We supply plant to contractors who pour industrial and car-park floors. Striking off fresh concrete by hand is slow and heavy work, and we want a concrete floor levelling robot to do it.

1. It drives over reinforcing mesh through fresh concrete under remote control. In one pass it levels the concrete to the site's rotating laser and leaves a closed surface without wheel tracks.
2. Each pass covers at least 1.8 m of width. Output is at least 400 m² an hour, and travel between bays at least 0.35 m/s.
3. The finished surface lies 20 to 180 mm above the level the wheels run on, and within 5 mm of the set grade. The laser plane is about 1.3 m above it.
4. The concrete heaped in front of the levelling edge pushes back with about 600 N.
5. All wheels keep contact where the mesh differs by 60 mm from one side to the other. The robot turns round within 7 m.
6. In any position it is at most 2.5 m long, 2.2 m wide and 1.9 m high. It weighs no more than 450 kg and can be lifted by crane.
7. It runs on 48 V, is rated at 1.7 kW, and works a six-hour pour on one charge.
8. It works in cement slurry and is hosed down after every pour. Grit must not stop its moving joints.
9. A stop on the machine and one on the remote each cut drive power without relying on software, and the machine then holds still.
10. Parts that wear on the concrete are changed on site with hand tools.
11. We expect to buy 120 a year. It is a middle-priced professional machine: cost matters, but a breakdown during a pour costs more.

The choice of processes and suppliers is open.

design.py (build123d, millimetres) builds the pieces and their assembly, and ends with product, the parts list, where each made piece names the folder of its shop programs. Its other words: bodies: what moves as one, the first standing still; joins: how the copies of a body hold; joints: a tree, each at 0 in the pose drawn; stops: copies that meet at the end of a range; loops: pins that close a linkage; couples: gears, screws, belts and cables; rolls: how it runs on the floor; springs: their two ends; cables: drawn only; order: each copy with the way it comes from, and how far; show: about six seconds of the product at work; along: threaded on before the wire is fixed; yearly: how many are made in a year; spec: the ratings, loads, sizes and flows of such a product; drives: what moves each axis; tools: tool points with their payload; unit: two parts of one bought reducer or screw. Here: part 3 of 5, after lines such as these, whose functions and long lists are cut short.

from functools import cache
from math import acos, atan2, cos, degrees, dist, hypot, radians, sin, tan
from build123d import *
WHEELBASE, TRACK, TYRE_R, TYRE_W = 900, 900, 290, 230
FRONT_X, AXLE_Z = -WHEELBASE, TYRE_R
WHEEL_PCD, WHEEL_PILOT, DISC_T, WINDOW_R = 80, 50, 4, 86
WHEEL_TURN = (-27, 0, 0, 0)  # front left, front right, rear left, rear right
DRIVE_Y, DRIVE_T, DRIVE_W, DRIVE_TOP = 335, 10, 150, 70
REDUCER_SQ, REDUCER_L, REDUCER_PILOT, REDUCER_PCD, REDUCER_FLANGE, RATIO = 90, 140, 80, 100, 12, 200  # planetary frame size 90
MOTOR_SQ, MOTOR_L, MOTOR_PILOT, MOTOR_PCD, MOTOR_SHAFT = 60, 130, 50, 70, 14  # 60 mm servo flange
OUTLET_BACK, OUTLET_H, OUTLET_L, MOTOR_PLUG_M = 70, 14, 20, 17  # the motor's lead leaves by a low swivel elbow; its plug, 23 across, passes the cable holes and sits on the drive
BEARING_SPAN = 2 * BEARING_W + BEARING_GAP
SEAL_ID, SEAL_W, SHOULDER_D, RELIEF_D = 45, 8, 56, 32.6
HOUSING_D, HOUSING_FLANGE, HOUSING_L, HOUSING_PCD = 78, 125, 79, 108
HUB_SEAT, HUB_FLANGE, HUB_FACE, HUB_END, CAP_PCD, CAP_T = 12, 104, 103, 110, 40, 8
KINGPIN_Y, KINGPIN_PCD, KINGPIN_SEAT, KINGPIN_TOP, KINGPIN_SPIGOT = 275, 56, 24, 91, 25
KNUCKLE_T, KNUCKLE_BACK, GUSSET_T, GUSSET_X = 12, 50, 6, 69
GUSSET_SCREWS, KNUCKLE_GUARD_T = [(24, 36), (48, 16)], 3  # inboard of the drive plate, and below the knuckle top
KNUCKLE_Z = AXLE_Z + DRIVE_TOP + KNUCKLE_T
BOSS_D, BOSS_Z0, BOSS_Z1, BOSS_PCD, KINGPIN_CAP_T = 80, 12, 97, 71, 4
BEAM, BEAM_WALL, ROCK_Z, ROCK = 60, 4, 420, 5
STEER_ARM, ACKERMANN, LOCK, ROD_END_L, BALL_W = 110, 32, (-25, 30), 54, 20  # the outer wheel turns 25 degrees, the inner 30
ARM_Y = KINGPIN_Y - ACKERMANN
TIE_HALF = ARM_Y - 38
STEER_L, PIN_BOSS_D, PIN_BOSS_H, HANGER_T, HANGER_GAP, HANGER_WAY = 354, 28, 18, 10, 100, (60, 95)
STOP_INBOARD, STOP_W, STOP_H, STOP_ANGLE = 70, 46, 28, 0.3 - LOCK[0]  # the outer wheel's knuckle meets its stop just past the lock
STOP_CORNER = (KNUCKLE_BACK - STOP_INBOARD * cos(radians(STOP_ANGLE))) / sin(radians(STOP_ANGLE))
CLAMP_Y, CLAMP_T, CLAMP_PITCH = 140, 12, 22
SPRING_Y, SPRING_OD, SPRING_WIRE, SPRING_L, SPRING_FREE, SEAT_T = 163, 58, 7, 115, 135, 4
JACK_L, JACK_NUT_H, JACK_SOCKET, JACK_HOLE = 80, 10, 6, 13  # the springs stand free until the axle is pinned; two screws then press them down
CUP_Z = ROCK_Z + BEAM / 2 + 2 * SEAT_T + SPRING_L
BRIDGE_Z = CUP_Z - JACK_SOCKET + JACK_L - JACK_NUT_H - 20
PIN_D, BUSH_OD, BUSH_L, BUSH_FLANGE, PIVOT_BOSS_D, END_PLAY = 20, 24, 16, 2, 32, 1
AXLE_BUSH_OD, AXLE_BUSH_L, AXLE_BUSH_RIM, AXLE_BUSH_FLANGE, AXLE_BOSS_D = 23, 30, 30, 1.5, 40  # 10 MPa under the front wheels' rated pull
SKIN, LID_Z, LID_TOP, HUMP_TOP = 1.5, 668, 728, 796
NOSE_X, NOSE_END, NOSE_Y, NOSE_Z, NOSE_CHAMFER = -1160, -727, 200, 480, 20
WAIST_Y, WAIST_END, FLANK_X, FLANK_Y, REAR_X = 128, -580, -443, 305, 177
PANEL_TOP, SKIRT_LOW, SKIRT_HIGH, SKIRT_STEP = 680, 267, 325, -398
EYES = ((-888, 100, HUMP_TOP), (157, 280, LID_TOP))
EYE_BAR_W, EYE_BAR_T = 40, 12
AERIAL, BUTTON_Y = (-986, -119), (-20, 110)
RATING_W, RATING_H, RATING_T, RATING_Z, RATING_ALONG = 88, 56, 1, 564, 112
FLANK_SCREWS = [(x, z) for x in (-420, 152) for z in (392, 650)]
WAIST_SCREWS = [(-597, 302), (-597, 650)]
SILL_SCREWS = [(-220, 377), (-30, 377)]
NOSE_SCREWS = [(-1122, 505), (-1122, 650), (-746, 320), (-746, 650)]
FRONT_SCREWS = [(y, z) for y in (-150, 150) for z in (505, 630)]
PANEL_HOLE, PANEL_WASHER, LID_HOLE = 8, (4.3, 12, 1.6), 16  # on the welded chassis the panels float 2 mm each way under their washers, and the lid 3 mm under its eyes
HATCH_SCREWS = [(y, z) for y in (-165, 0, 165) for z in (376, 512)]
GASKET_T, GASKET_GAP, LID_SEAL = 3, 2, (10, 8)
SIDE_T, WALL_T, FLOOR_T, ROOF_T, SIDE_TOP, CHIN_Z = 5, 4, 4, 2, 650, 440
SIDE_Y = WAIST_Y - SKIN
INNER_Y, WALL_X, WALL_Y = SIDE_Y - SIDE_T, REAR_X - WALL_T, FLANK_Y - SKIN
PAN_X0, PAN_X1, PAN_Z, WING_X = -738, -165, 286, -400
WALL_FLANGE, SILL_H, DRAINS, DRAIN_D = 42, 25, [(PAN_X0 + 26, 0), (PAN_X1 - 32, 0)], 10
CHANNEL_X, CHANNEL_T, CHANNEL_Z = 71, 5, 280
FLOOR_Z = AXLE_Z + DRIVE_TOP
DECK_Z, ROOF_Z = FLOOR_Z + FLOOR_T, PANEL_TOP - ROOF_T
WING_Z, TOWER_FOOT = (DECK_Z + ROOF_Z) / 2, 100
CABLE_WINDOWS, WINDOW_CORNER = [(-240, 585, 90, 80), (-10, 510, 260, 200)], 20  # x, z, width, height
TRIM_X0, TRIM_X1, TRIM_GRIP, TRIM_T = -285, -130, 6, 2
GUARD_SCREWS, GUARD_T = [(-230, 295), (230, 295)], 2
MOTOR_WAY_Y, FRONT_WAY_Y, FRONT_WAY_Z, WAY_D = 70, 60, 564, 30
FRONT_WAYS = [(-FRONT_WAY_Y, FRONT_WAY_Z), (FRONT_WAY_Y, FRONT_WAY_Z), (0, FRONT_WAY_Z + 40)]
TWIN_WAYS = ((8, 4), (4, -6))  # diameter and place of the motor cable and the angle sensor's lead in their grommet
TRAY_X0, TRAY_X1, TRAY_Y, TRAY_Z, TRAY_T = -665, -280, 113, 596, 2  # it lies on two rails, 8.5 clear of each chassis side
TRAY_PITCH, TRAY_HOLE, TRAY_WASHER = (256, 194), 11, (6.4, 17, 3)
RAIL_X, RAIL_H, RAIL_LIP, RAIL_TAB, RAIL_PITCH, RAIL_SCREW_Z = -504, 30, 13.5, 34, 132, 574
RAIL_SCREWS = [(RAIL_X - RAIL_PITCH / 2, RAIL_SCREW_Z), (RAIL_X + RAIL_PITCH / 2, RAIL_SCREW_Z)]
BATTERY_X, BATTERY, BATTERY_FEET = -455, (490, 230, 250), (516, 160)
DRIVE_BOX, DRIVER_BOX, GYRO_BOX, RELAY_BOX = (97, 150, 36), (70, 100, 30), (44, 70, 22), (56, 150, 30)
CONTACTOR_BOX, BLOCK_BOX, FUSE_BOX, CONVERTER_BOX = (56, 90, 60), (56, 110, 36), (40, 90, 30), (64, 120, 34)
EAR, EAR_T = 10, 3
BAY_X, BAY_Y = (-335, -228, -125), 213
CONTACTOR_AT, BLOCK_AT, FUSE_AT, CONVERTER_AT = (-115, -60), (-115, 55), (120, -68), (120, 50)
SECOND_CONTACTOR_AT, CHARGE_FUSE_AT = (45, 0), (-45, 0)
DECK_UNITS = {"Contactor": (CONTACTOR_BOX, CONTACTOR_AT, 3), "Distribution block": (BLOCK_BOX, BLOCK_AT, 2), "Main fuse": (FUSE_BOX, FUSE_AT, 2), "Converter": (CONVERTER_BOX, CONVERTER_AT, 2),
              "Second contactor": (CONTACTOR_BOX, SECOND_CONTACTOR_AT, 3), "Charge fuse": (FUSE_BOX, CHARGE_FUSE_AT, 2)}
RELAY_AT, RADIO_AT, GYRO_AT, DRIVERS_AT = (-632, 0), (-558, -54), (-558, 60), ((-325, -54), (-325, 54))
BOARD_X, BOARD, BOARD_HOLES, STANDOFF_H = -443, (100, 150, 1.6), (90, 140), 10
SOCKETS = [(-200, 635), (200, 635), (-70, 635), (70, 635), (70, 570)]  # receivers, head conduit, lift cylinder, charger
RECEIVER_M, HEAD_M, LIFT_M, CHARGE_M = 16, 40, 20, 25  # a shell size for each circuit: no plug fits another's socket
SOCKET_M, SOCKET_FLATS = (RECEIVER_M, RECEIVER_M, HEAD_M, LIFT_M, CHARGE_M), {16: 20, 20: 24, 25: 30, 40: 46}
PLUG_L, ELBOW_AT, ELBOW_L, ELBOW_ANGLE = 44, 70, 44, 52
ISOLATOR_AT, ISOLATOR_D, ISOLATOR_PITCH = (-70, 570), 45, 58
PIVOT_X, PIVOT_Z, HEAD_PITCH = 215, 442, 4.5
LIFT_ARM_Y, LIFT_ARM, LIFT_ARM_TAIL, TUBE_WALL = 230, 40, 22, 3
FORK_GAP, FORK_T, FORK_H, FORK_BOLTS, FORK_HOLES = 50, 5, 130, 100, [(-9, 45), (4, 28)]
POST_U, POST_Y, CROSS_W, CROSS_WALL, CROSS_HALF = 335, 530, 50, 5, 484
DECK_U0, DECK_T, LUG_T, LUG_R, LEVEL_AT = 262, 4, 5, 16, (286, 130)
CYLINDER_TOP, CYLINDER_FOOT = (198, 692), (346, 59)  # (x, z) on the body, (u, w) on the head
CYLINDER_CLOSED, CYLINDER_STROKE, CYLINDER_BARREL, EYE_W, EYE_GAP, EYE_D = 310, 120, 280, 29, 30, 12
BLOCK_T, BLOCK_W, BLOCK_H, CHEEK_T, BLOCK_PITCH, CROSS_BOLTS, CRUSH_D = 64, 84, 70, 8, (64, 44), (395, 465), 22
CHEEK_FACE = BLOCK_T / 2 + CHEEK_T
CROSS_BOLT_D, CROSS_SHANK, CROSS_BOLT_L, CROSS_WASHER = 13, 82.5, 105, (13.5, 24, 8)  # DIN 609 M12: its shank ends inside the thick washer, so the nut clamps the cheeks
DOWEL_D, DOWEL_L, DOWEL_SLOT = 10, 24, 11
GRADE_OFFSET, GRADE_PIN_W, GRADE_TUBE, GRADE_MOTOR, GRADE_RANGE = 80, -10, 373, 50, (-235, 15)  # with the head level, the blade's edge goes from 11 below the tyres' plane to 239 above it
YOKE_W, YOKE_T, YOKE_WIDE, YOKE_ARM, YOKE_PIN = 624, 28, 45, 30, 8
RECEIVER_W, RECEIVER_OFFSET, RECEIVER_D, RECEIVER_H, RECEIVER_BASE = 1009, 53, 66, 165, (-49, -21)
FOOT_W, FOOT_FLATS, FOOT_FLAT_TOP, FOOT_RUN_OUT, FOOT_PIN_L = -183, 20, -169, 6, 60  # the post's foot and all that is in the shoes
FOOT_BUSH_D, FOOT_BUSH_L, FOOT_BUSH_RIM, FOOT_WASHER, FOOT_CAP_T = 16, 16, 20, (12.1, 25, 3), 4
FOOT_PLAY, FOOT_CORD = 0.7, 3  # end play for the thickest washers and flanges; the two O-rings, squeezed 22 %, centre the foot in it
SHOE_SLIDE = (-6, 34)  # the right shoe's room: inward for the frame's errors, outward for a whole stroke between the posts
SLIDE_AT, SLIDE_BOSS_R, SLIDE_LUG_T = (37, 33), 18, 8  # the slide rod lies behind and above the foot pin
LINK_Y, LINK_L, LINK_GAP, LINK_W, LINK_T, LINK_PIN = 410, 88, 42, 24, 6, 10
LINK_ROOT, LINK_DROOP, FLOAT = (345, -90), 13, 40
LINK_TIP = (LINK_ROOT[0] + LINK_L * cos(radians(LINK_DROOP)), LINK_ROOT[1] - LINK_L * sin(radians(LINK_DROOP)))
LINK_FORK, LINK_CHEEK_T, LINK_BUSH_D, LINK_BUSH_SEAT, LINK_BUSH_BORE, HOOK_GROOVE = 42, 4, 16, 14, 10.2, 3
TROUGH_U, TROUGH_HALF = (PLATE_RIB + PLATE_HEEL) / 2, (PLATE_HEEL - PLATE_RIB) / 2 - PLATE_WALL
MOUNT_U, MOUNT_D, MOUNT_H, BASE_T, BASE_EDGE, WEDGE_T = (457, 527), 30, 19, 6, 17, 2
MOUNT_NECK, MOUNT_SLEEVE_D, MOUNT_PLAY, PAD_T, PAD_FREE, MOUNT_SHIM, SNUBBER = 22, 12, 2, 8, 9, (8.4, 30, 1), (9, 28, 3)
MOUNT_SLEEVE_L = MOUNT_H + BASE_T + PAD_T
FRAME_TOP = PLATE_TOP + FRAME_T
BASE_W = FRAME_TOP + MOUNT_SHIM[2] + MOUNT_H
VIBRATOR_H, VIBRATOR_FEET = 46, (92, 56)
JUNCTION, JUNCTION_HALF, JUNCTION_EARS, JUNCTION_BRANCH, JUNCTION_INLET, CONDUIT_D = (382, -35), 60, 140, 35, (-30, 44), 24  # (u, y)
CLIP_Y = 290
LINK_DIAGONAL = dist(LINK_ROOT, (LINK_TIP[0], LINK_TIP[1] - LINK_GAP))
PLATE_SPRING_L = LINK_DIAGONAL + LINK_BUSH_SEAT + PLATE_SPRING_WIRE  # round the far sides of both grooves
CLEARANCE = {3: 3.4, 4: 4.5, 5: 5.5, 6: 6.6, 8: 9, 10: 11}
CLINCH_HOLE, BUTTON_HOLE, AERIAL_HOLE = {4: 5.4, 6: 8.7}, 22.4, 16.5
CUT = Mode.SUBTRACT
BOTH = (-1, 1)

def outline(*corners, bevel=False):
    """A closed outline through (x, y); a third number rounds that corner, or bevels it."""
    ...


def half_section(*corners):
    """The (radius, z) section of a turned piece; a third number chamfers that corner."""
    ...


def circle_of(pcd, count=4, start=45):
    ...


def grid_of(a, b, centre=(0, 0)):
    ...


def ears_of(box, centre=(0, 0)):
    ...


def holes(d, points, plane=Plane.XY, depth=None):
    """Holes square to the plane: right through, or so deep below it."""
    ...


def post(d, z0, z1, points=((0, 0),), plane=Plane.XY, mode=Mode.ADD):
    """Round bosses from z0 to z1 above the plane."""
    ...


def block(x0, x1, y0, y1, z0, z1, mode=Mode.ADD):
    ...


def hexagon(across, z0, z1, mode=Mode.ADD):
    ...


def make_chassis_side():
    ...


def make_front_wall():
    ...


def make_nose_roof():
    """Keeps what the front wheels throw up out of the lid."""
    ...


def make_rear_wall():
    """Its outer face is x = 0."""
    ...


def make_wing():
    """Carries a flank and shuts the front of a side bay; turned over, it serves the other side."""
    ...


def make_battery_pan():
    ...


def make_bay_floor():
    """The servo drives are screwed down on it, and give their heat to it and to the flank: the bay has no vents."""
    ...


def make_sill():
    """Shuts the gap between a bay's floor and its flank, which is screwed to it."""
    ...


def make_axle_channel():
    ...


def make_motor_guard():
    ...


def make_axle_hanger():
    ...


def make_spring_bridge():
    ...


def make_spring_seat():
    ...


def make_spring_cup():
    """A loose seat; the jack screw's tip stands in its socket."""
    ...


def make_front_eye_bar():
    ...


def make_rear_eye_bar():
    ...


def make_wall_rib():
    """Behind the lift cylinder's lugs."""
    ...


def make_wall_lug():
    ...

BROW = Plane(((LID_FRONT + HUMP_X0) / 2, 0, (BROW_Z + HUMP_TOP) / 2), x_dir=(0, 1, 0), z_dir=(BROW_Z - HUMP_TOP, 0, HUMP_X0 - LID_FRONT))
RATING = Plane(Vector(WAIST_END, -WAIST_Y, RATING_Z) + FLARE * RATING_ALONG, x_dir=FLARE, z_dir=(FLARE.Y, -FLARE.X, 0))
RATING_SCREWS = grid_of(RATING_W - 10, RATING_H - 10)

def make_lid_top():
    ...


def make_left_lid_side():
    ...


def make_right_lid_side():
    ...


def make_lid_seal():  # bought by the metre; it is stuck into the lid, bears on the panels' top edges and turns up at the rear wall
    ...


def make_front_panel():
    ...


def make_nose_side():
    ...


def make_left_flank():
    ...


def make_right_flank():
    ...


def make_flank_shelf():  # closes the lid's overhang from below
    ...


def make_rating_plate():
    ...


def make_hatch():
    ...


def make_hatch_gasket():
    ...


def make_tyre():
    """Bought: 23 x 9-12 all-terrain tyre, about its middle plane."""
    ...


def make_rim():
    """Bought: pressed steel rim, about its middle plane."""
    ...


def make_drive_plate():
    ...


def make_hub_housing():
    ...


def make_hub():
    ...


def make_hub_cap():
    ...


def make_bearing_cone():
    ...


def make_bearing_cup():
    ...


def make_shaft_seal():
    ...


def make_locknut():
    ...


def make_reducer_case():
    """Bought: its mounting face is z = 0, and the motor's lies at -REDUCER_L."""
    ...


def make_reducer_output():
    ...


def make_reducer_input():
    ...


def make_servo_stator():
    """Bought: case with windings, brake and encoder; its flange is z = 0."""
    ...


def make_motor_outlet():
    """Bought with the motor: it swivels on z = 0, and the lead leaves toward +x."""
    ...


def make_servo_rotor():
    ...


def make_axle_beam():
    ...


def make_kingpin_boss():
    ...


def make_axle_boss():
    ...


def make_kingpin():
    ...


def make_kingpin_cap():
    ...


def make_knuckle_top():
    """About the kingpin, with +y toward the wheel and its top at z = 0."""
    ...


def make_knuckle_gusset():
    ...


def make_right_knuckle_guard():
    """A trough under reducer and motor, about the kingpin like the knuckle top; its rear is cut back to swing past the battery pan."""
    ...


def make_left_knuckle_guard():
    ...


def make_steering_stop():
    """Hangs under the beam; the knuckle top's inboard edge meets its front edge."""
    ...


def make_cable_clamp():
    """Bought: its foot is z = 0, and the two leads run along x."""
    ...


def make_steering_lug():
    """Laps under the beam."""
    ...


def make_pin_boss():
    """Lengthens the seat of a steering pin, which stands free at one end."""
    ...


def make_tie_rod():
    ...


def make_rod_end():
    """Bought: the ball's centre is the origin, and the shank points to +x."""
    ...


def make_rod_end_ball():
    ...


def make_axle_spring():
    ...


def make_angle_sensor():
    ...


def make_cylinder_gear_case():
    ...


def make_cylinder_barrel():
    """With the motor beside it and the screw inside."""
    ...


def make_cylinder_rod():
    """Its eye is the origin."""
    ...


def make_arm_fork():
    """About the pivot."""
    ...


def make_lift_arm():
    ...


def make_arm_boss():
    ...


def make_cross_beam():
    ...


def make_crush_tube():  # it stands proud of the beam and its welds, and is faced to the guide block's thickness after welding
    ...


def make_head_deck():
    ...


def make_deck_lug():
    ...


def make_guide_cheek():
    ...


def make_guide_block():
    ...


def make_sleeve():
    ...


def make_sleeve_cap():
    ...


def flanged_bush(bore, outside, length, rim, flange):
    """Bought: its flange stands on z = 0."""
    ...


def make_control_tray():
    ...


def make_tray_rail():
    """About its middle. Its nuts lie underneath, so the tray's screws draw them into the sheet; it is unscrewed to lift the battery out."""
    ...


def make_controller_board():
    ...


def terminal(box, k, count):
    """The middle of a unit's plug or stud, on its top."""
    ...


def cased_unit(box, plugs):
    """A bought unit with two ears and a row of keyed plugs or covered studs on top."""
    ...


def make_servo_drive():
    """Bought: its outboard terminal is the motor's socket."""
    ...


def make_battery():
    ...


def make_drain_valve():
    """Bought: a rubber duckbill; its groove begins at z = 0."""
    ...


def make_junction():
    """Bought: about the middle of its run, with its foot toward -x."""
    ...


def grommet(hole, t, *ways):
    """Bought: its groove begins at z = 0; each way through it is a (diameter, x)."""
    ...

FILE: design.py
def window_trim(k):
    """Bought by the metre: a channel round a window in a chassis side, which lies from z = 0 up."""
    w, h = CABLE_WINDOWS[k][2:]
    with BuildPart() as piece:
        for z, t, lip in ((-TRIM_T, TRIM_T, TRIM_GRIP), (0, SIDE_T, 0), (SIDE_T, TRIM_T, TRIM_GRIP)):
            with BuildSketch(Plane.XY.offset(z)):
                RectangleRounded(w + 2 * lip, h + 2 * lip, WINDOW_CORNER + lip)
                RectangleRounded(w - 2 * TRIM_T, h - 2 * TRIM_T, WINDOW_CORNER - TRIM_T, mode=CUT)
            extrude(amount=t)
    return piece.part


def make_top_trim():
    """Bought by the metre: the plate's edge is z = 0."""
    with BuildPart() as piece:
        block(TRIM_X0, TRIM_X1, -SIDE_T / 2 - TRIM_T, SIDE_T / 2 + TRIM_T, -TRIM_GRIP, TRIM_T)
        block(TRIM_X0, TRIM_X1, 0.2 - SIDE_T / 2, SIDE_T / 2 - 0.2, -TRIM_GRIP, 0, CUT)  # its lips grip the plate
    return piece.part


def make_conduit_clip():
    """Bought: about the conduit, with its foot toward -x."""
    foot = POST_U + CROSS_W / 2 - JUNCTION[0]
    with BuildPart() as piece:
        post(CONDUIT_D + 6, -7, 7, plane=Plane.XZ)
        block(foot, 0, -7, 7, -9, 9)
        holes(CONDUIT_D, [(0, 0)], Plane.XZ)
        block(0, CONDUIT_D, -7, 7, -9, 9, CUT)
        holes(CLEARANCE[4], [(0, 0)], Plane.YZ)
        post(9, foot + EAR_T, 0, plane=Plane.YZ, mode=CUT)
    return piece.part


def panel_socket(d):
    with BuildPart() as piece:
        hexagon(SOCKET_FLATS[d], 0, 4)
        post(d, -16, 16)
    return piece.part


def cable_plug(d):
    r = d / 2
    with BuildPart() as piece:
        revolve(half_section((r, 5), (r + 3, 5, 1), (r + 3, 24, 1), (r + 0.5, 24), (r + 0.5, PLUG_L, 2), (0, PLUG_L), (0, 16.5), (r, 16.5)), Axis.Z)
    return piece.part


ELBOW = Plane((0, 0, ELBOW_AT), x_dir=(1, 0, 0), z_dir=(0, -sin(radians(ELBOW_ANGLE)), cos(radians(ELBOW_ANGLE))))


def make_head_plug():
    """Bought: its elbow ends in a gland that grips the conduit."""
    with BuildPart() as piece:
        add(cable_plug(HEAD_M))
        post(30, PLUG_L, ELBOW_AT)
        with Locations((0, 0, ELBOW_AT)):
            Sphere(16)
        post(29, 0, ELBOW_L, plane=ELBOW)
        post(CONDUIT_D + 9, ELBOW_L - 14, ELBOW_L, plane=ELBOW)
    return piece.part


def make_charge_cap():
    r = CHARGE_M / 2
    with BuildPart() as piece:
        revolve(half_section((r, 5), (r + 3, 5, 1), (r + 3, 20, 1), (0, 20), (0, 16.5), (r, 16.5)), Axis.Z)
    return piece.part


def make_isolator():
    with BuildPart() as piece:
        with BuildSketch():
            SlotCenterToCenter(ISOLATOR_PITCH, 14)
            Circle(ISOLATOR_D / 2 + 3)
        extrude(amount=4)
        post(ISOLATOR_D - 1, -45, 0)
        post(36, 4, 18)
        block(-4, 4, -17, 17, 18, 30)
        holes(CLEARANCE[4], circle_of(ISOLATOR_PITCH, 2, 0))
    return piece.part


def panel_button(head_d, head_h):
    with BuildPart() as piece:
        revolve(Plane.XZ * outline((0, -45), (9.5, -45), (9.5, -14), (11, -14), (11, 0), (15, 0), (15, 7), (11, 7), (11, head_h - 10), (head_d / 2, head_h - 10), (head_d / 2, head_h, 6), (0, head_h)), Axis.Z)
    return piece.part


def make_aerial():
    with BuildPart() as piece:
        revolve(Plane.XZ * outline((0, 6), (21, 6), (21, 25, 17), (0, 25)), Axis.Z)
    return piece.part


def make_aerial_base():
    with BuildPart() as piece:
        revolve(half_section((0, -14), (8, -14), (8, 0), (24, 0), (24, 6, 1.5), (0, 6)), Axis.Z)
    return piece.part


# ---------------------------------------------------------------- Standard parts
def make_eye_bolt():
    with BuildPart() as piece:
        revolve(half_section((0, -17), (5, -17, 0.6), (5, 0), (12.5, 0), (12.5, 3), (8, 9), (0, 9)), Axis.Z)
        with Locations((0, 0, 23)):
            Torus(17.5, 5, rotation=(90, 0, 0))
    return piece.part


SHOULDER_SCREWS = {8: (13, 5.5, 6, 11), 10: (16, 7, 8, 13), 12: (18, 9, 10, 16), 20: (30, 14, 16, 22)}  # ISO 7379: head diameter and height, thread and its length


def shoulder_screw(d, length):
    head, height, thread, threaded = SHOULDER_SCREWS[d]
    with BuildPart() as piece:
        revolve(half_section((0, height), (head / 2, height, 0.8), (head / 2, 0), (d / 2 - 0.02, 0), (d / 2 - 0.02, -length, 0.3), (thread / 2, -length), (thread / 2, -length - threaded, 0.8), (0, -length - threaded)), Axis.Z)
        hexagon(d / 2, height / 2, height, CUT)
    return piece.part


def make_cross_bolt():
    """Bought: DIN 609, M12."""
    r = CROSS_BOLT_D / 2
    with BuildPart() as piece:
        revolve(half_section((0, 0), (r, 0), (r, -CROSS_SHANK, 0.4), (6, -CROSS_SHANK), (6, -CROSS_BOLT_L, 1), (0, -CROSS_BOLT_L)), Axis.Z)
        hexagon(18, 0, 7.5)
    return piece.part


def make_strip_bolt():
    """Bought: DIN 603, M8 x 20."""
    with BuildPart() as piece:
        with BuildSketch(Plane.XZ):
            with BuildLine():
                Polyline((0, 4.5), (0, -20), (3.2, -20), (4, -19.2), (4, 0), (10, 0), (10, 0.5))
                TangentArc((0, 4.5), (10, 0.5), tangent=(1, 0))
            make_face()
        revolve(axis=Axis.Z)
        with BuildSketch():
            RectangleRounded(8.4, 8.4, 1)
        extrude(amount=-5)
    return piece.part


def washer(bore, outside, t):
    with BuildPart() as piece:
        post(outside, 0, t)
        holes(bore, [(0, 0)])
    return piece.part


def plain_nut(d, across, height):
    with BuildPart() as piece:
        hexagon(across, 0, height)
        holes(d, [(0, 0)])
    return piece.part


@cache
def standard(name):
    """A screw, nut or clinch part by its catalogue name."""
    kind, size = name.split()
    d, length = (*map(float, size.lstrip("M").split("x")), 0)[:2]
    across = {6: 10, 8: 13, 10: 16, 12: 18, 16: 24}.get(d)
    with BuildPart() as piece:
        if kind in ("ISO4762", "ISO7380", "ISO4017", "ISO7045", "TAPPING", "ISO4026"):
            post(d, -length, 0)
        if kind == "ISO4762":
            post(across or 1.5 * d + 1, 0, d)
            hexagon(0.8 * d, d / 2, d, CUT)
        elif kind in ("ISO7380", "ISO7045", "TAPPING"):
            r, h = {"ISO7380": (0.95 * d, 0.55 * d), "ISO7045": (2.8, 2.4), "TAPPING": (2.75, 2.4)}[kind]
            revolve(half_section((0, 0), (r, 0), (r, 0.3 * h), (0.75 * r, 0.75 * h), (0.45 * r, h), (0, h)), Axis.Z)
            hexagon(0.6 * d, h / 3, h, CUT)
        elif kind == "ISO4017":
            hexagon(across, 0, 0.65 * d)
        elif kind == "ISO4026":
            hexagon(d / 2, -d / 2, 0, CUT)
        elif kind == "ISO7040":
            height = {6: 5.2, 8: 6.8, 10: 8.4, 12: 10.8, 16: 14.8}[d]
            hexagon(across, 0, height)
            post(0.92 * across, height, height + 0.3 * d)
        elif kind == "ISO4035":
            hexagon(across, 0, d / 2)
        elif kind == "CLINCH":
            post(*{4: (7.9, 0, 2), 6: (11, 0, 4)}[d])
            post(CLINCH_HOLE[d], -0.9, 0)
        elif kind == "STANDOFF":
            post(4.2, 0, length)
        elif kind == "MAGNET":
            post(d, 0, length)
        elif kind == "ISO2338":
            revolve(half_section((0, 0), (d / 2, 0, d / 10), (d / 2, length, d / 10), (0, length)), Axis.Z)
        elif kind == "ORING":
            Torus((d + length) / 2, length / 2)
        if kind in ("ISO7040", "ISO4035", "CLINCH", "STANDOFF"):
            holes(d, [(0, 0)])
    return piece.part


# ---------------------------------------------------------------- Where things stand
X, Y, Z = Vector(1, 0, 0), Vector(0, 1, 0), Vector(0, 0, 1)
U, W = X.rotate(Axis.Y, -HEAD_PITCH), Z.rotate(Axis.Y, -HEAD_PITCH)
HEAD = Pos(PIVOT_X, 0, PIVOT_Z) * Rot(0, -HEAD_PITCH, 0)
FLIP = Rot(180, 0, 0)
HANDS = {-1: "left", 1: "right"}
STATIONS = [(x, s) for x in (FRONT_X, 0) for s in BOTH]
STATION_NAMES = [f"{end} {HANDS[s]}" for end in ("front", "rear") for s in BOTH]
DRIVES = [Location(Plane((x, s * DRIVE_Y, AXLE_Z), x_dir=(-s, 0, 0), z_dir=(0, s, 0))) for x, s in STATIONS]
HUBS = [d * Rot(0, 0, turn) for d, turn in zip(DRIVES, WHEEL_TURN)]
MOTOR_Z = -DRIVE_T - REDUCER_L

OUTLETS = [Pos(x, s * (DRIVE_Y + MOTOR_Z - OUTLET_BACK), AXLE_Z + MOTOR_SQ / 2) * Rot(0, 0, 0 if x == FRONT_X else -90 * s) for x, s in STATIONS]  # the front leads leave rearward, away from the steering cylinder
KINGPINS = [Pos(FRONT_X, s * KINGPIN_Y, KNUCKLE_Z) * Rot(0, 0, 90 - 90 * s) for s in BOTH]
BEARINGS = [p for seat in [h * Pos(0, 0, HUB_SEAT) for h in HUBS] + [k * Pos(0, 0, KINGPIN_SEAT) for k in KINGPINS] for p in (seat, seat * Pos(0, 0, BEARING_SPAN) * FLIP)]
TIE_X, TIE_Z = FRONT_X + STEER_ARM, KNUCKLE_Z + BALL_W / 2
BEAM_LOW = ROCK_Z - BEAM / 2
STEER_X, STEER_Z, STEER_Y = FRONT_X - STEER_ARM, BEAM_LOW + EYE_GAP / 2, STEER_L - ARM_Y
STEER_CYLINDER = Location(Plane((STEER_X, STEER_Y, STEER_Z), x_dir=X, z_dir=-Y))
LIFT_TOP, LIFT_FOOT = Vector(CYLINDER_TOP[0], 0, CYLINDER_TOP[1]), (HEAD * Pos(CYLINDER_FOOT[0], 0, CYLINDER_FOOT[1])).position
LIFT_L, LIFT_WAY = (LIFT_FOOT - LIFT_TOP).length, (LIFT_FOOT - LIFT_TOP).normalized()
LIFT_CYLINDER = Location(Plane(LIFT_TOP, x_dir=LIFT_WAY.cross(Y), z_dir=LIFT_WAY))
POSTS = [HEAD * Pos(POST_U, s * POST_Y, 0) for s in BOTH]
OUTBOARD = [p * Rot(0, 0, 90 - 90 * s) for p, s in zip(POSTS, BOTH)]
GRADES = [p * Pos(0, GRADE_OFFSET, GRADE_PIN_W) for p in OUTBOARD]
FEET = [p * Pos(0, 0, FOOT_W) for p in POSTS]
SLIDE = FEET[1] * Pos(SLIDE_AT[0], 0, SLIDE_AT[1])
SLIDE_ROD = SLIDE * Pos(0, sum(SHOE_SLIDE) / 2, 0)
RECEIVERS = [p * Pos(0, 0, RECEIVER_W) * Rot(0, 0, 90 - 90 * s) for p, s in zip(POSTS, BOTH)]
LINK_SPOTS = [(s, drop) for s in BOTH for drop in (0, LINK_GAP)]
LINKS = [HEAD * Pos(LINK_ROOT[0], s * LINK_Y, LINK_ROOT[1] - drop) * Rot(0, LINK_DROOP, 0) for s, drop in LINK_SPOTS]
LINK_OUTER = LINK_FORK / 2 + LINK_CHEEK_T
VIBRATOR = HEAD * Pos(TROUGH_U, 0, FRAME_TOP + VIBRATOR_H)
MOUNTS = [HEAD * Pos(u, s * LINK_Y, BASE_W - MOUNT_H) for s in BOTH for u in MOUNT_U]  # each 1 mm of shim more under the rear mounts than under the front ones adds 0.8 degrees of attack
SPRING_Z = ROCK_Z + BEAM / 2 + SEAT_T
SERVO_DRIVES = [(x, s * BAY_Y) for s in BOTH for x in BAY_X]  # on each side: front wheel, grade, rear wheel
DRIVE_SEATS = [Pos(x, y, DECK_Z) * Rot(0, 0, 180 * (y < 0)) for x, y in SERVO_DRIVES]
MOTOR_SOCKET = terminal(DRIVE_BOX, 2, 3)
TRAY_SCREWS = grid_of(*TRAY_PITCH, (RAIL_X, 0))
TRAY_UNITS = {"Radio": (DRIVER_BOX, RADIO_AT, 3), "Gyroscope": (GYRO_BOX, GYRO_AT, 1), "Cylinder driver": (DRIVER_BOX, DRIVERS_AT[1], 3), "Vibrator driver": (DRIVER_BOX, DRIVERS_AT[0], 3),
              "Safety relay": (RELAY_BOX, RELAY_AT, 6)}
LID_TOPS = [(x, s * y, z) for x, y, z in EYES for s in BOTH]


def facing(x, y, z, way):
    """A place whose z axis points that way."""
    return Location(Plane((x, y, z), z_dir=way))


def upright(y, t, x=0, z=0):
    """The place of a plate of that thickness that is drawn in x and z and stands about y."""
    return Location(Plane((x, y + t / 2, z), x_dir=X, z_dir=-Y))


def crosswise(x, y=0, z=0):
    """The place of a plate that is drawn in y and z and begins at x."""
    return Location(Plane((x, y, z), x_dir=Y, z_dir=X))


def head(u, y, w):
    return (HEAD * Pos(u, y, w)).position


def spring_ends(s):
    root, tip = head(LINK_ROOT[0], s * LINK_Y, LINK_ROOT[1]), head(LINK_TIP[0], s * LINK_Y, LINK_TIP[1] - LINK_GAP)
    way = (tip - root).normalized()
    beyond = (PLATE_SPRING_L - LINK_DIAGONAL) / 2
    return root - way * beyond, tip + way * beyond, way


def placed(piece, places):
    return [place * piece for place in places]


STANDARD = {
    "Housing screw": "ISO4762 M8x20", "Reducer screw": "ISO4762 M6x20", "Motor screw": "ISO4762 M4x16", "Wheel bolt": "ISO4762 M10x16", "Hub cap screw": "ISO7380 M4x16", "Grease plug": "ISO4762 M8x10",
    "Kingpin screw": "ISO4762 M8x20", "Kingpin cap screw": "ISO4762 M4x10", "Sensor screw": "ISO4762 M4x8", "Sensor magnet": "MAGNET 10x3", "Jam nut": "ISO4035 M12",
    "Knuckle guard screw": "ISO7380 M6x10", "Cable clamp screw": "ISO4762 M4x16", "Jack screw": f"ISO4017 M12x{JACK_L}", "Axle seal": f"ORING {AXLE_BUSH_RIM}x2.5",
    "Pivot nut": "ISO7040 M16", "Eye pin nut": "ISO7040 M10", "Steering nut": "ISO7040 M10", "Fork bolt": "ISO4762 M10x25", "Fork nut": "ISO7040 M10",
    "Flank screw": "ISO7380 M4x10", "Nose screw": "ISO7380 M4x8", "Front screw": "ISO7380 M4x8", "Hatch screw": "ISO7380 M4x10", "Guard screw": "ISO7380 M5x8", "Clinch nut": "CLINCH M4", "Rating screw": "TAPPING 2.9x6.5",
    "Battery screw": "ISO4762 M6x12", "Battery nut": "CLINCH M6", "Tray screw": "ISO7380 M6x12", "Tray nut": "CLINCH M6", "Rail screw": "ISO7380 M5x8",
    "Unit screw": "ISO4762 M4x8", "Isolator screw": "ISO4762 M4x10", "Standoff": "STANDOFF M3x10", "Board screw": "ISO7045 M3x6",
    "Block screw": "ISO4762 M8x25", "Block dowel": f"ISO2338 {DOWEL_D}x{DOWEL_L}", "Cross nut": "ISO7040 M12", "Foot seal": f"ORING {FOOT_BUSH_RIM}x{FOOT_CORD}", "Slide screw": "ISO4762 M8x16",
    "Yoke nut": "ISO7040 M6", "Pinch screw": "ISO4762 M8x40", "Strip nut": "ISO7040 M8", "Blade end screw": "ISO4017 M8x16",
    "Link nut": "ISO7040 M8", "Stop nut": "ISO7040 M8", "Mount screw": "ISO4762 M8x55", "Vibrator screw": "ISO4762 M8x50", "Cleat screw": "ISO7380 M6x16", "Frame screw": "ISO7380 M6x25",
}
PINS = {"Axle pin": (PIN_D, HANGER_GAP + 2 * HANGER_T), "Arm pin": (PIN_D, 60), "Tie pin": (EYE_D, 30), "Steering pin": (EYE_D, 60), "Lift pin": (EYE_D, 40), "Grade pin": (EYE_D, BLOCK_T + 2 * CHEEK_T),
        "Yoke pin": (YOKE_PIN, YOKE_WIDE), "Rod pin": (YOKE_PIN, YOKE_ARM), "Link pin": (LINK_PIN, 50), "Stop pin": (LINK_PIN, 50)}
WALL_SPOTS = [crosswise(REAR_X, *p) for p in SOCKETS]
WALL_NUTS = [facing(WALL_X, *p, -X) for p in SOCKETS]
AXLE_BOSS_END = (HANGER_GAP - END_PLAY) / 2 - AXLE_BUSH_FLANGE
WEDGE_WASHERS = [p * Pos(0, 0, MOUNT_SLEEVE_L + SNUBBER[2]) for p in MOUNTS] + [VIBRATOR * Pos(*p, 10 - VIBRATOR_H) for p in grid_of(*VIBRATOR_FEET)]
WEDGED = [p * Pos(0, 0, WEDGE_T) for p in WEDGE_WASHERS]
PANEL_WASHERS = [*[facing(x, s * y, z, Y * s) for s in BOTH for y, spots in ((FLANK_Y, FLANK_SCREWS + SILL_SCREWS), (WAIST_Y, WAIST_SCREWS)) for x, z in spots],
                 *[facing(x, s * NOSE_Y, z, Y * s) for s in BOTH for x, z in NOSE_SCREWS]]
PANEL_SCREWS, FLANK_COUNT = [p * Pos(0, 0, PANEL_WASHER[2]) for p in PANEL_WASHERS], len(FLANK_SCREWS + SILL_SCREWS + WAIST_SCREWS)


def stock(name):
    return shoulder_screw(*PINS[name]) if name in PINS else standard(STANDARD[name])


if __name__ == "__main__":
    assembly = Compound(children=[
        *placed(make_chassis_side(), [upright(s * (SIDE_Y - SIDE_T / 2), SIDE_T) for s in BOTH]),  # Chassis side
        crosswise(NOSE_X + SKIN) * make_front_wall(),  # Front wall-1
        Pos(0, 0, ROOF_Z) * make_nose_roof(),  # Nose roof-1
        Pos(REAR_X, 0, 0) * make_rear_wall(),  # Rear wall-1
        Pos(WALL_X - EYE_BAR_W / 2, 0, CYLINDER_TOP[1]) * make_wall_rib(),  # Wall rib-1
        *placed(make_wing(), [Pos(WING_X, 0, WING_Z) * turn for turn in (FLIP, Rot())]),  # Wing
        Pos() * make_battery_pan(),  # Battery pan-1
        *placed(make_bay_floor(), [Pos(0, 0, DECK_Z) * FLIP, Pos(0, 0, FLOOR_Z)]),  # Bay floor
        *placed(make_sill(), [Pos(0, s * (WALL_Y - WALL_T / 2), 0) for s in BOTH]),  # Sill
        Pos() * make_axle_channel(),  # Axle channel-1
        *placed(make_axle_hanger(), [crosswise(FRONT_X + x, 0, ROCK_Z) for x in (-HANGER_GAP / 2 - HANGER_T, HANGER_GAP / 2)]),  # Axle hanger
        Pos(FRONT_X, 0, BRIDGE_Z) * make_spring_bridge(),  # Spring bridge-1
        *placed(make_spring_seat(), [Pos(FRONT_X, s * SPRING_Y, SPRING_Z - SEAT_T) for s in BOTH]),  # Spring seat
        *placed(make_spring_cup(), [Pos(FRONT_X, s * SPRING_Y, CUP_Z) * FLIP for s in BOTH]),  # Spring cup
        *placed(plain_nut(12, 19, JACK_NUT_H), [Pos(FRONT_X, s * SPRING_Y, BRIDGE_Z + LIFT_ARM / 2) for s in BOTH]),  # Jack nut
        *placed(stock("Jack screw"), [Pos(FRONT_X, s * SPRING_Y, BRIDGE_Z + LIFT_ARM / 2 + JACK_NUT_H) for s in BOTH]),  # Jack screw
        *placed(grommet(WAY_D, ROOF_T), [Pos(FRONT_X, s * SPRING_Y, ROOF_Z) for s in BOTH]),  # Roof plug
        Pos(EYES[0][0], 0, HUMP_TOP - SKIN) * make_front_eye_bar(),  # Front eye bar-1
        Pos(EYES[1][0], 0, LID_TOP - SKIN) * make_rear_eye_bar(),  # Rear eye bar-1
        *placed(make_wall_lug(), [upright(s * (EYE_GAP + LUG_T) / 2, LUG_T, *CYLINDER_TOP) for s in BOTH]),  # Wall lug
        Pos() * make_motor_guard(),  # Motor guard-1
        *placed(stock("Guard screw"), [facing(s * (CHANNEL_X + GUARD_T), y, z, X * s) for s in BOTH for y, z in GUARD_SCREWS]),  # Guard screw

        Pos() * make_lid_top(),  # Lid top-1
        Pos() * make_left_lid_side(),  # Left lid side-1
        Pos() * make_right_lid_side(),  # Right lid side-1
        Pos() * make_lid_seal(),  # Lid seal-1
        *placed(make_eye_bolt(), [Pos(*p) for p in LID_TOPS]),  # Eye bolt
        BROW.location * Pos(BUTTON_Y[0], 0, 0) * panel_button(40, 30),  # Stop button-1
        BROW.location * Pos(BUTTON_Y[1], 0, 0) * panel_button(28, 22),  # Reset button-1
        *placed(plain_nut(22, 27, 6), [BROW.location * Pos(y, 0, -SKIN) * FLIP for y in BUTTON_Y]),  # Button nut
        Pos(*AERIAL, HUMP_TOP) * make_aerial(),  # Aerial-1
        Pos(*AERIAL, HUMP_TOP) * make_aerial_base(),  # Aerial base-1
        Pos(*AERIAL, HUMP_TOP - SKIN) * FLIP * plain_nut(16, 22, 5),  # Aerial nut-1
        Pos() * make_front_panel(),  # Front panel-1
        *placed(make_nose_side(), [upright(s * (NOSE_Y - SKIN / 2), SKIN) for s in BOTH]),  # Nose side
        Pos() * make_left_flank(),  # Left flank-1
        Pos() * make_right_flank(),  # Right flank-1
        *placed(make_flank_shelf(), [Pos(0, 0, PANEL_TOP + SKIN) * FLIP, Pos(0, 0, PANEL_TOP)]),  # Flank shelf
        RATING.location * make_rating_plate(),  # Rating plate-1
        crosswise(REAR_X + GASKET_GAP) * make_hatch(),  # Hatch-1
        crosswise(REAR_X + GASKET_GAP - GASKET_T) * make_hatch_gasket(),  # Hatch gasket-1
        *placed(stock("Rating screw"), [RATING.location * Pos(*p, RATING_T) for p in RATING_SCREWS]),  # Rating screw
        *placed(washer(*PANEL_WASHER), PANEL_WASHERS),  # Panel washer
        *placed(stock("Flank screw"), PANEL_SCREWS[:2 * FLANK_COUNT]),  # Flank screw
        *placed(stock("Nose screw"), PANEL_SCREWS[2 * FLANK_COUNT:]),  # Nose screw
        *placed(stock("Front screw"), [facing(NOSE_X, y, z, -X) for y, z in FRONT_SCREWS]),  # Front screw
        *placed(stock("Hatch screw"), [facing(REAR_X + GASKET_GAP + SKIN, y, z, X) for y, z in HATCH_SCREWS]),  # Hatch screw
        *placed(stock("Clinch nut"), [facing(x, s * (NOSE_Y - 2 * SKIN), z, -Y * s) for s in BOTH for x, z in NOSE_SCREWS]),  # Clinch nut

        *placed(make_tyre(), [h * Pos(0, 0, TRACK / 2 - DRIVE_Y) for h in HUBS]),  # Tyre
        *placed(make_rim(), [h * Pos(0, 0, TRACK / 2 - DRIVE_Y) for h in HUBS]),  # Rim
        *placed(make_drive_plate(), DRIVES),  # Drive plate
        *placed(make_hub_housing(), DRIVES),  # Hub housing
        *placed(make_hub(), HUBS),  # Hub
        *placed(make_hub_cap(), [h * Pos(0, 0, HUB_END) for h in HUBS]),  # Hub cap
        *placed(make_bearing_cone(), BEARINGS),  # Bearing cone
        *placed(make_bearing_cup(), BEARINGS),  # Bearing cup
        *placed(make_shaft_seal(), [d * Pos(0, 0, HOUSING_L - 1 - SEAL_W) for d in DRIVES] + [k * Pos(0, 0, BOSS_Z0 + 1 + SEAL_W) * FLIP for k in KINGPINS]),  # Shaft seal
        *placed(make_locknut(), [h * Pos(0, 0, HUB_SEAT) * FLIP for h in HUBS] + [k * Pos(0, 0, KINGPIN_SEAT + BEARING_SPAN) for k in KINGPINS]),  # Locknut
        *placed(make_reducer_case(), [d * Pos(0, 0, -DRIVE_T) for d in DRIVES]),  # Reducer case
        *placed(make_reducer_output(), [h * Pos(0, 0, -DRIVE_T) for h in HUBS]),  # Reducer output
        *placed(make_reducer_input(), [d * Pos(0, 0, -DRIVE_T) for d in DRIVES]),  # Reducer input
        *placed(make_servo_stator(), [d * Pos(0, 0, MOTOR_Z) for d in DRIVES]),  # Servo stator
        *placed(make_motor_outlet(), OUTLETS),  # Motor outlet
        *placed(make_servo_rotor(), [d * Pos(0, 0, MOTOR_Z) for d in DRIVES]),  # Servo rotor
        *placed(stock("Housing screw"), [d * Pos(*p, -DRIVE_T) * FLIP for d in DRIVES for p in circle_of(HOUSING_PCD, start=0)]),  # Housing screw
        *placed(stock("Reducer screw"), [d * Pos(*p, -DRIVE_T - REDUCER_FLANGE) * FLIP for d in DRIVES for p in circle_of(REDUCER_PCD)]),  # Reducer screw
        *placed(stock("Motor screw"), [d * Pos(*p, MOTOR_Z - 7) * FLIP for d in DRIVES for p in circle_of(MOTOR_PCD)]),  # Motor screw
        *placed(stock("Wheel bolt"), [h * Pos(*p, HUB_FACE + DISC_T) for h in HUBS for p in circle_of(WHEEL_PCD, start=0)]),  # Wheel bolt
        *placed(stock("Hub cap screw"), [h * Pos(*p, HUB_END + CAP_T) for h in HUBS for p in circle_of(CAP_PCD, start=0)]),  # Hub cap screw
        *placed(stock("Grease plug"), [h * Pos(0, 0, HUB_END + CAP_T) for h in HUBS]),  # Grease plug

        Pos(FRONT_X, 0, ROCK_Z) * make_axle_beam(),  # Axle beam-1
        crosswise(FRONT_X, 0, ROCK_Z) * make_axle_boss(),  # Axle boss-1
        *placed(make_kingpin_boss(), KINGPINS),  # Kingpin boss
        Pos(STEER_X, STEER_Y, BEAM_LOW - KNUCKLE_T) * make_steering_lug(),  # Steering lug-1
        *placed(make_steering_stop(), [upright(s * (KINGPIN_Y - STOP_INBOARD - KNUCKLE_T / 2), KNUCKLE_T, FRONT_X + STOP_CORNER, BEAM_LOW) for s in BOTH]),  # Steering stop
        *placed(make_cable_clamp(), [crosswise(FRONT_X + BEAM / 2, s * CLAMP_Y, ROCK_Z) for s in BOTH]),  # Cable clamp
        *placed(stock("Cable clamp screw"), [crosswise(FRONT_X + BEAM / 2 + CLAMP_T, s * CLAMP_Y, ROCK_Z) for s in BOTH]),  # Cable clamp screw
        *placed(make_pin_boss(), [Pos(STEER_X, STEER_Y, BEAM_LOW - KNUCKLE_T - PIN_BOSS_H), Pos(STEER_X, -ARM_Y, KNUCKLE_Z)]),  # Pin boss
        *placed(make_kingpin(), KINGPINS),  # Kingpin
        *placed(make_knuckle_top(), KINGPINS),  # Knuckle top
        *placed(make_knuckle_gusset(), [k * Location(Plane((x - GUSSET_T / 2, DRIVE_Y - DRIVE_T - KINGPIN_Y, -KNUCKLE_T), x_dir=-Y, z_dir=X)) for k in KINGPINS for x in (-GUSSET_X, GUSSET_X)]),  # Knuckle gusset
        Pos(KINGPINS[0].position) * make_left_knuckle_guard(),  # Left knuckle guard-1
        Pos(KINGPINS[1].position) * make_right_knuckle_guard(),  # Right knuckle guard-1
        *placed(stock("Knuckle guard screw"), [facing(FRONT_X + k * (GUSSET_X + GUSSET_T / 2 + KNUCKLE_GUARD_T), s * (DRIVE_Y - DRIVE_T - inboard), FLOOR_Z - below, X * k) for s in BOTH for k in BOTH for inboard, below in GUSSET_SCREWS]),  # Knuckle guard screw
        *placed(make_kingpin_cap(), [k * Pos(0, 0, BOSS_Z1) for k in KINGPINS]),  # Kingpin cap
        *placed(make_angle_sensor(), [k * Pos(0, 0, BOSS_Z1 + KINGPIN_CAP_T) for k in KINGPINS]),  # Angle sensor
        *placed(stock("Sensor magnet"), [k * Pos(0, 0, KINGPIN_TOP) for k in KINGPINS]),  # Sensor magnet
        *placed(stock("Kingpin screw"), [k * Pos(*p, -KNUCKLE_T) * FLIP for k in KINGPINS for p in circle_of(KINGPIN_PCD)]),  # Kingpin screw
        *placed(stock("Kingpin cap screw"), [k * Pos(*p, BOSS_Z1 + KINGPIN_CAP_T) for k in KINGPINS for p in circle_of(BOSS_PCD, 3, 0)]),  # Kingpin cap screw
        *placed(stock("Sensor screw"), [k * Pos(*p, BOSS_Z1 + KINGPIN_CAP_T + EAR_T) for k in KINGPINS for p in circle_of(44, 2, 90)]),  # Sensor screw
        facing(TIE_X, 0, TIE_Z, Y) * make_tie_rod(),  # Tie rod-1
        *placed(make_rod_end(), [Pos(TIE_X, s * ARM_Y, TIE_Z) * Rot(0, 0, -90 * s) for s in BOTH]),  # Rod end
        *placed(make_rod_end_ball(), [Pos(TIE_X, s * ARM_Y, TIE_Z) for s in BOTH]),  # Rod end ball
        *placed(stock("Jam nut"), [Location(Plane((TIE_X, s * TIE_HALF, TIE_Z), x_dir=X, z_dir=Y * s)) for s in BOTH]),  # Jam nut
        *placed(stock("Tie pin"), [Pos(TIE_X, s * ARM_Y, KNUCKLE_Z + BALL_W) for s in BOTH]),  # Tie pin
        *placed(stock("Steering pin"), [Pos(STEER_X, y, BEAM_LOW + EYE_GAP) for y in (STEER_Y, -ARM_Y)]),  # Steering pin
        *placed(stock("Steering nut"), [Pos(x, y, KNUCKLE_Z - KNUCKLE_T) * FLIP for x, y in ((TIE_X, -ARM_Y), (TIE_X, ARM_Y), (STEER_X, -ARM_Y), (STEER_X, STEER_Y))]),  # Steering nut
        *placed(make_axle_spring(), [Pos(FRONT_X, s * SPRING_Y, SPRING_Z) for s in BOTH]),  # Axle spring
        facing(FRONT_X - HANGER_GAP / 2 - HANGER_T, 0, ROCK_Z, -X) * stock("Axle pin"),  # Axle pin-1
        *placed(make_cylinder_gear_case(), [STEER_CYLINDER, LIFT_CYLINDER]),  # Cylinder gear case
        *placed(make_cylinder_barrel(), [STEER_CYLINDER, LIFT_CYLINDER]),  # Cylinder barrel
        *placed(make_cylinder_rod(), [STEER_CYLINDER * Pos(0, 0, STEER_L), LIFT_CYLINDER * Pos(0, 0, LIFT_L)]),  # Cylinder rod

        Pos(BATTERY_X, 0, PAN_Z + FLOOR_T) * make_battery(),  # Battery-1
        *placed(stock("Battery screw"), [Pos(*p, PAN_Z + FLOOR_T + 4) for p in grid_of(*BATTERY_FEET, (BATTERY_X, 0))]),  # Battery screw
        *placed(stock("Battery nut"), [Pos(*p, PAN_Z) * FLIP for p in grid_of(*BATTERY_FEET, (BATTERY_X, 0))]),  # Battery nut
        Pos() * make_control_tray(),  # Control tray-1
        *placed(make_tray_rail(), [Pos(RAIL_X, 0, 0) * Rot(0, 0, 90 - 90 * s) for s in BOTH]),  # Tray rail
        *placed(stock("Rail screw"), [facing(x, s * (INNER_Y - TRAY_T), z, -Y * s) for s in BOTH for x, z in RAIL_SCREWS]),  # Rail screw
        *placed(washer(*TRAY_WASHER), [Pos(*p, TRAY_Z) for p in TRAY_SCREWS]),  # Tray washer
        *placed(stock("Tray screw"), [Pos(*p, TRAY_Z + TRAY_WASHER[2]) for p in TRAY_SCREWS]),  # Tray screw
        *placed(stock("Tray nut"), [Pos(*p, TRAY_Z - 2 * TRAY_T) * FLIP for p in TRAY_SCREWS]),  # Tray nut
        *placed(stock("Clinch nut"), [Pos(*p, TRAY_Z - TRAY_T) * FLIP for box, at, _ in TRAY_UNITS.values() for p in ears_of(box, at)]),  # Clinch nut
        Pos(BOARD_X, 0, TRAY_Z - TRAY_T + STANDOFF_H) * make_controller_board(),  # Controller board-1
        *placed(stock("Standoff"), [Pos(*p, TRAY_Z - TRAY_T) for p in grid_of(*BOARD_HOLES, (BOARD_X, 0))]),  # Standoff
        *placed(stock("Board screw"), [Pos(*p, TRAY_Z - TRAY_T + STANDOFF_H + BOARD[2]) for p in grid_of(*BOARD_HOLES, (BOARD_X, 0))]),  # Board screw
        *placed(make_servo_drive(), DRIVE_SEATS),  # Servo drive
        *placed(cable_plug(MOTOR_PLUG_M), [p * Pos(*MOTOR_SOCKET) for p in DRIVE_SEATS]),  # Motor plug
        Pos(*CONTACTOR_AT, DECK_Z) * cased_unit(CONTACTOR_BOX, 3),  # Contactor-1
        Pos(*BLOCK_AT, DECK_Z) * cased_unit(BLOCK_BOX, 2),  # Distribution block-1
        Pos(*FUSE_AT, DECK_Z) * cased_unit(FUSE_BOX, 2),  # Main fuse-1
        Pos(*CONVERTER_AT, DECK_Z) * cased_unit(CONVERTER_BOX, 2),  # Converter-1
        Pos(*SECOND_CONTACTOR_AT, DECK_Z) * cased_unit(CONTACTOR_BOX, 3),  # Second contactor-1
        Pos(*CHARGE_FUSE_AT, DECK_Z) * cased_unit(FUSE_BOX, 2),  # Charge fuse-1
        Pos(*RELAY_AT, TRAY_Z) * cased_unit(RELAY_BOX, 6),  # Safety relay-1
        Pos(*RADIO_AT, TRAY_Z) * cased_unit(DRIVER_BOX, 3),  # Radio-1
        Pos(*GYRO_AT, TRAY_Z) * cased_unit(GYRO_BOX, 1),  # Gyroscope-1
        Pos(*DRIVERS_AT[1], TRAY_Z) * cased_unit(DRIVER_BOX, 3),  # Cylinder driver-1
        Pos(*DRIVERS_AT[0], TRAY_Z) * cased_unit(DRIVER_BOX, 3),  # Vibrator driver-1
        HEAD * Pos(*LEVEL_AT, LIFT_ARM / 2 + DECK_T) * cased_unit(GYRO_BOX, 1),  # Level sensor-1
        *placed(stock("Unit screw"), [Pos(*p, DECK_Z + EAR_T) for box, at, *_ in [(DRIVE_BOX, c) for c in SERVO_DRIVES] + [*DECK_UNITS.values()] for p in ears_of(box, at)]),  # Unit screw
        *placed(stock("Unit screw"), [Pos(*p, TRAY_Z + EAR_T) for box, at, _ in TRAY_UNITS.values() for p in ears_of(box, at)]),  # Unit screw
        *placed(stock("Unit screw"), [HEAD * Pos(*p, LIFT_ARM / 2 + DECK_T + EAR_T) for p in ears_of(GYRO_BOX, LEVEL_AT)]),  # Unit screw

        HEAD * Pos(*JUNCTION) * make_junction(),  # Junction-1
        *placed(stock("Unit screw"), [HEAD * facing(POST_U + CROSS_W / 2 + EAR_T, y, 0, X) for s in BOTH for y in (JUNCTION[1] + s * JUNCTION_EARS / 2, s * CLIP_Y)]),  # Unit screw
        *placed(make_conduit_clip(), [HEAD * Pos(JUNCTION[0], s * CLIP_Y, 0) for s in BOTH]),  # Conduit clip
        *placed(make_drain_valve(), [Pos(*p, PAN_Z) for p in DRAINS]),  # Drain valve
        *placed(grommet(WAY_D, FLOOR_T, (8, 0)), [Pos(0, s * MOTOR_WAY_Y, FLOOR_Z) for s in BOTH]),  # Grommet
        *placed(grommet(WAY_D, FLOOR_T, *TWIN_WAYS), [crosswise(PAN_X0, *p) * Rot(0, 0, 90 - 90 * s) for p, s in zip(FRONT_WAYS, BOTH)]),  # Twin grommet
        crosswise(PAN_X0, *FRONT_WAYS[2]) * grommet(WAY_D, FLOOR_T, (6, 0)),  # Small grommet-1
        *placed(window_trim(0), [upright(s * (SIDE_Y - SIDE_T / 2), SIDE_T, *CABLE_WINDOWS[0][:2]) for s in BOTH]),  # Small window trim
        *placed(window_trim(1), [upright(s * (SIDE_Y - SIDE_T / 2), SIDE_T, *CABLE_WINDOWS[1][:2]) for s in BOTH]),  # Large window trim
        *placed(grommet(HANGER_WAY[0], HANGER_T, (48, 0)), [crosswise(FRONT_X + x, 0, ROCK_Z + HANGER_WAY[1]) for x in (-HANGER_GAP / 2 - HANGER_T, HANGER_GAP / 2)]),  # Hanger grommet
        *placed(make_top_trim(), [Pos(0, s * (SIDE_Y - SIDE_T / 2), SIDE_TOP) for s in BOTH]),  # Top trim
        *placed(panel_socket(RECEIVER_M), WALL_SPOTS[:2]),  # Socket
        *placed(plain_nut(RECEIVER_M, SOCKET_FLATS[RECEIVER_M], 5), WALL_NUTS[:2]),  # Socket nut
        *placed(cable_plug(RECEIVER_M), WALL_SPOTS[:2]),  # Plug
        WALL_SPOTS[2] * panel_socket(HEAD_M),  # Head socket-1
        WALL_NUTS[2] * plain_nut(HEAD_M, SOCKET_FLATS[HEAD_M], 5),  # Head socket nut-1
        WALL_SPOTS[2] * make_head_plug(),  # Head plug-1
        WALL_SPOTS[3] * panel_socket(LIFT_M),  # Lift socket-1
        WALL_NUTS[3] * plain_nut(LIFT_M, SOCKET_FLATS[LIFT_M], 5),  # Lift socket nut-1
        WALL_SPOTS[3] * cable_plug(LIFT_M),  # Lift plug-1
        WALL_SPOTS[4] * panel_socket(CHARGE_M),  # Charge socket-1
        WALL_NUTS[4] * plain_nut(CHARGE_M, SOCKET_FLATS[CHARGE_M], 5),  # Charge socket nut-1
        WALL_SPOTS[4] * make_charge_cap(),  # Charge cap-1
        crosswise(REAR_X, *ISOLATOR_AT) * make_isolator(),  # Isolator-1
        *placed(stock("Isolator screw"), [crosswise(REAR_X + 4, *ISOLATOR_AT) * Pos(*p) for p in circle_of(ISOLATOR_PITCH, 2, 0)]),  # Isolator screw

        *placed(make_arm_fork(), [Pos(PIVOT_X, s * LIFT_ARM_Y, PIVOT_Z) for s in BOTH]),  # Arm fork
        *placed(stock("Fork bolt"), [facing(REAR_X + FORK_T, y, z, X) for y, z in grid_of(2 * LIFT_ARM_Y, FORK_BOLTS, (0, PIVOT_Z))]),  # Fork bolt
        *placed(stock("Fork nut"), [facing(WALL_X, y, z, -X) for y, z in grid_of(2 * LIFT_ARM_Y, FORK_BOLTS, (0, PIVOT_Z))]),  # Fork nut
        *placed(make_lift_arm(), [HEAD * Pos(0, s * LIFT_ARM_Y, 0) for s in BOTH]),  # Lift arm
        *placed(make_arm_boss(), [facing(PIVOT_X, s * LIFT_ARM_Y, PIVOT_Z, Y) for s in BOTH]),  # Arm boss
        HEAD * Pos(POST_U, 0, 0) * make_cross_beam(),  # Cross beam-1
        *placed(make_crush_tube(), [HEAD * facing(POST_U, s * y, 0, X) for s in BOTH for y in CROSS_BOLTS]),  # Crush tube
        HEAD * Pos(0, 0, LIFT_ARM / 2) * make_head_deck(),  # Head deck-1
        *placed(make_deck_lug(), [HEAD * upright(s * (EYE_GAP + LUG_T) / 2, LUG_T, *CYLINDER_FOOT) for s in BOTH]),  # Deck lug
        *placed(flanged_bush(PIN_D, AXLE_BUSH_OD, AXLE_BUSH_L, AXLE_BUSH_RIM, AXLE_BUSH_FLANGE), [facing(FRONT_X + k * AXLE_BOSS_END, 0, ROCK_Z, X * k) for k in BOTH]),  # Axle bush
        *placed(stock("Axle seal"), [facing(FRONT_X + k * (AXLE_BOSS_END + HANGER_GAP / 2) / 2, 0, ROCK_Z, X * k) for k in BOTH]),  # Axle seal
        *placed(flanged_bush(PIN_D, BUSH_OD, BUSH_L, 28, BUSH_FLANGE), [facing(PIVOT_X, s * LIFT_ARM_Y + k * ((FORK_GAP - END_PLAY) / 2 - BUSH_FLANGE), PIVOT_Z, Y * k) for s in BOTH for k in BOTH]),  # Pivot bush
        *placed(stock("Arm pin"), [facing(PIVOT_X, s * (LIFT_ARM_Y + FORK_GAP / 2 + FORK_T), PIVOT_Z, Y * s) for s in BOTH]),  # Arm pin
        facing(FRONT_X + HANGER_GAP / 2 + HANGER_T, 0, ROCK_Z, X) * stock("Pivot nut"),  # Pivot nut-1
        *placed(stock("Pivot nut"), [facing(PIVOT_X, s * (LIFT_ARM_Y - FORK_GAP / 2 - FORK_T), PIVOT_Z, -Y * s) for s in BOTH]),  # Pivot nut
        *placed(stock("Lift pin"), [facing(*(p - Y * 20), -Y) for p in (LIFT_TOP, LIFT_FOOT)]),  # Lift pin
        *placed(stock("Eye pin nut"), [facing(*(p + Y * 20), Y) for p in (LIFT_TOP, LIFT_FOOT)]),  # Eye pin nut
        *placed(make_guide_cheek(), [p * crosswise(u) for p in OUTBOARD for u in (-CHEEK_FACE, BLOCK_T / 2)]),  # Guide cheek
        *placed(make_guide_block(), POSTS),  # Guide block
        *placed(make_sleeve(), POSTS),  # Sleeve
        *placed(make_sleeve_cap(), POSTS),  # Sleeve cap
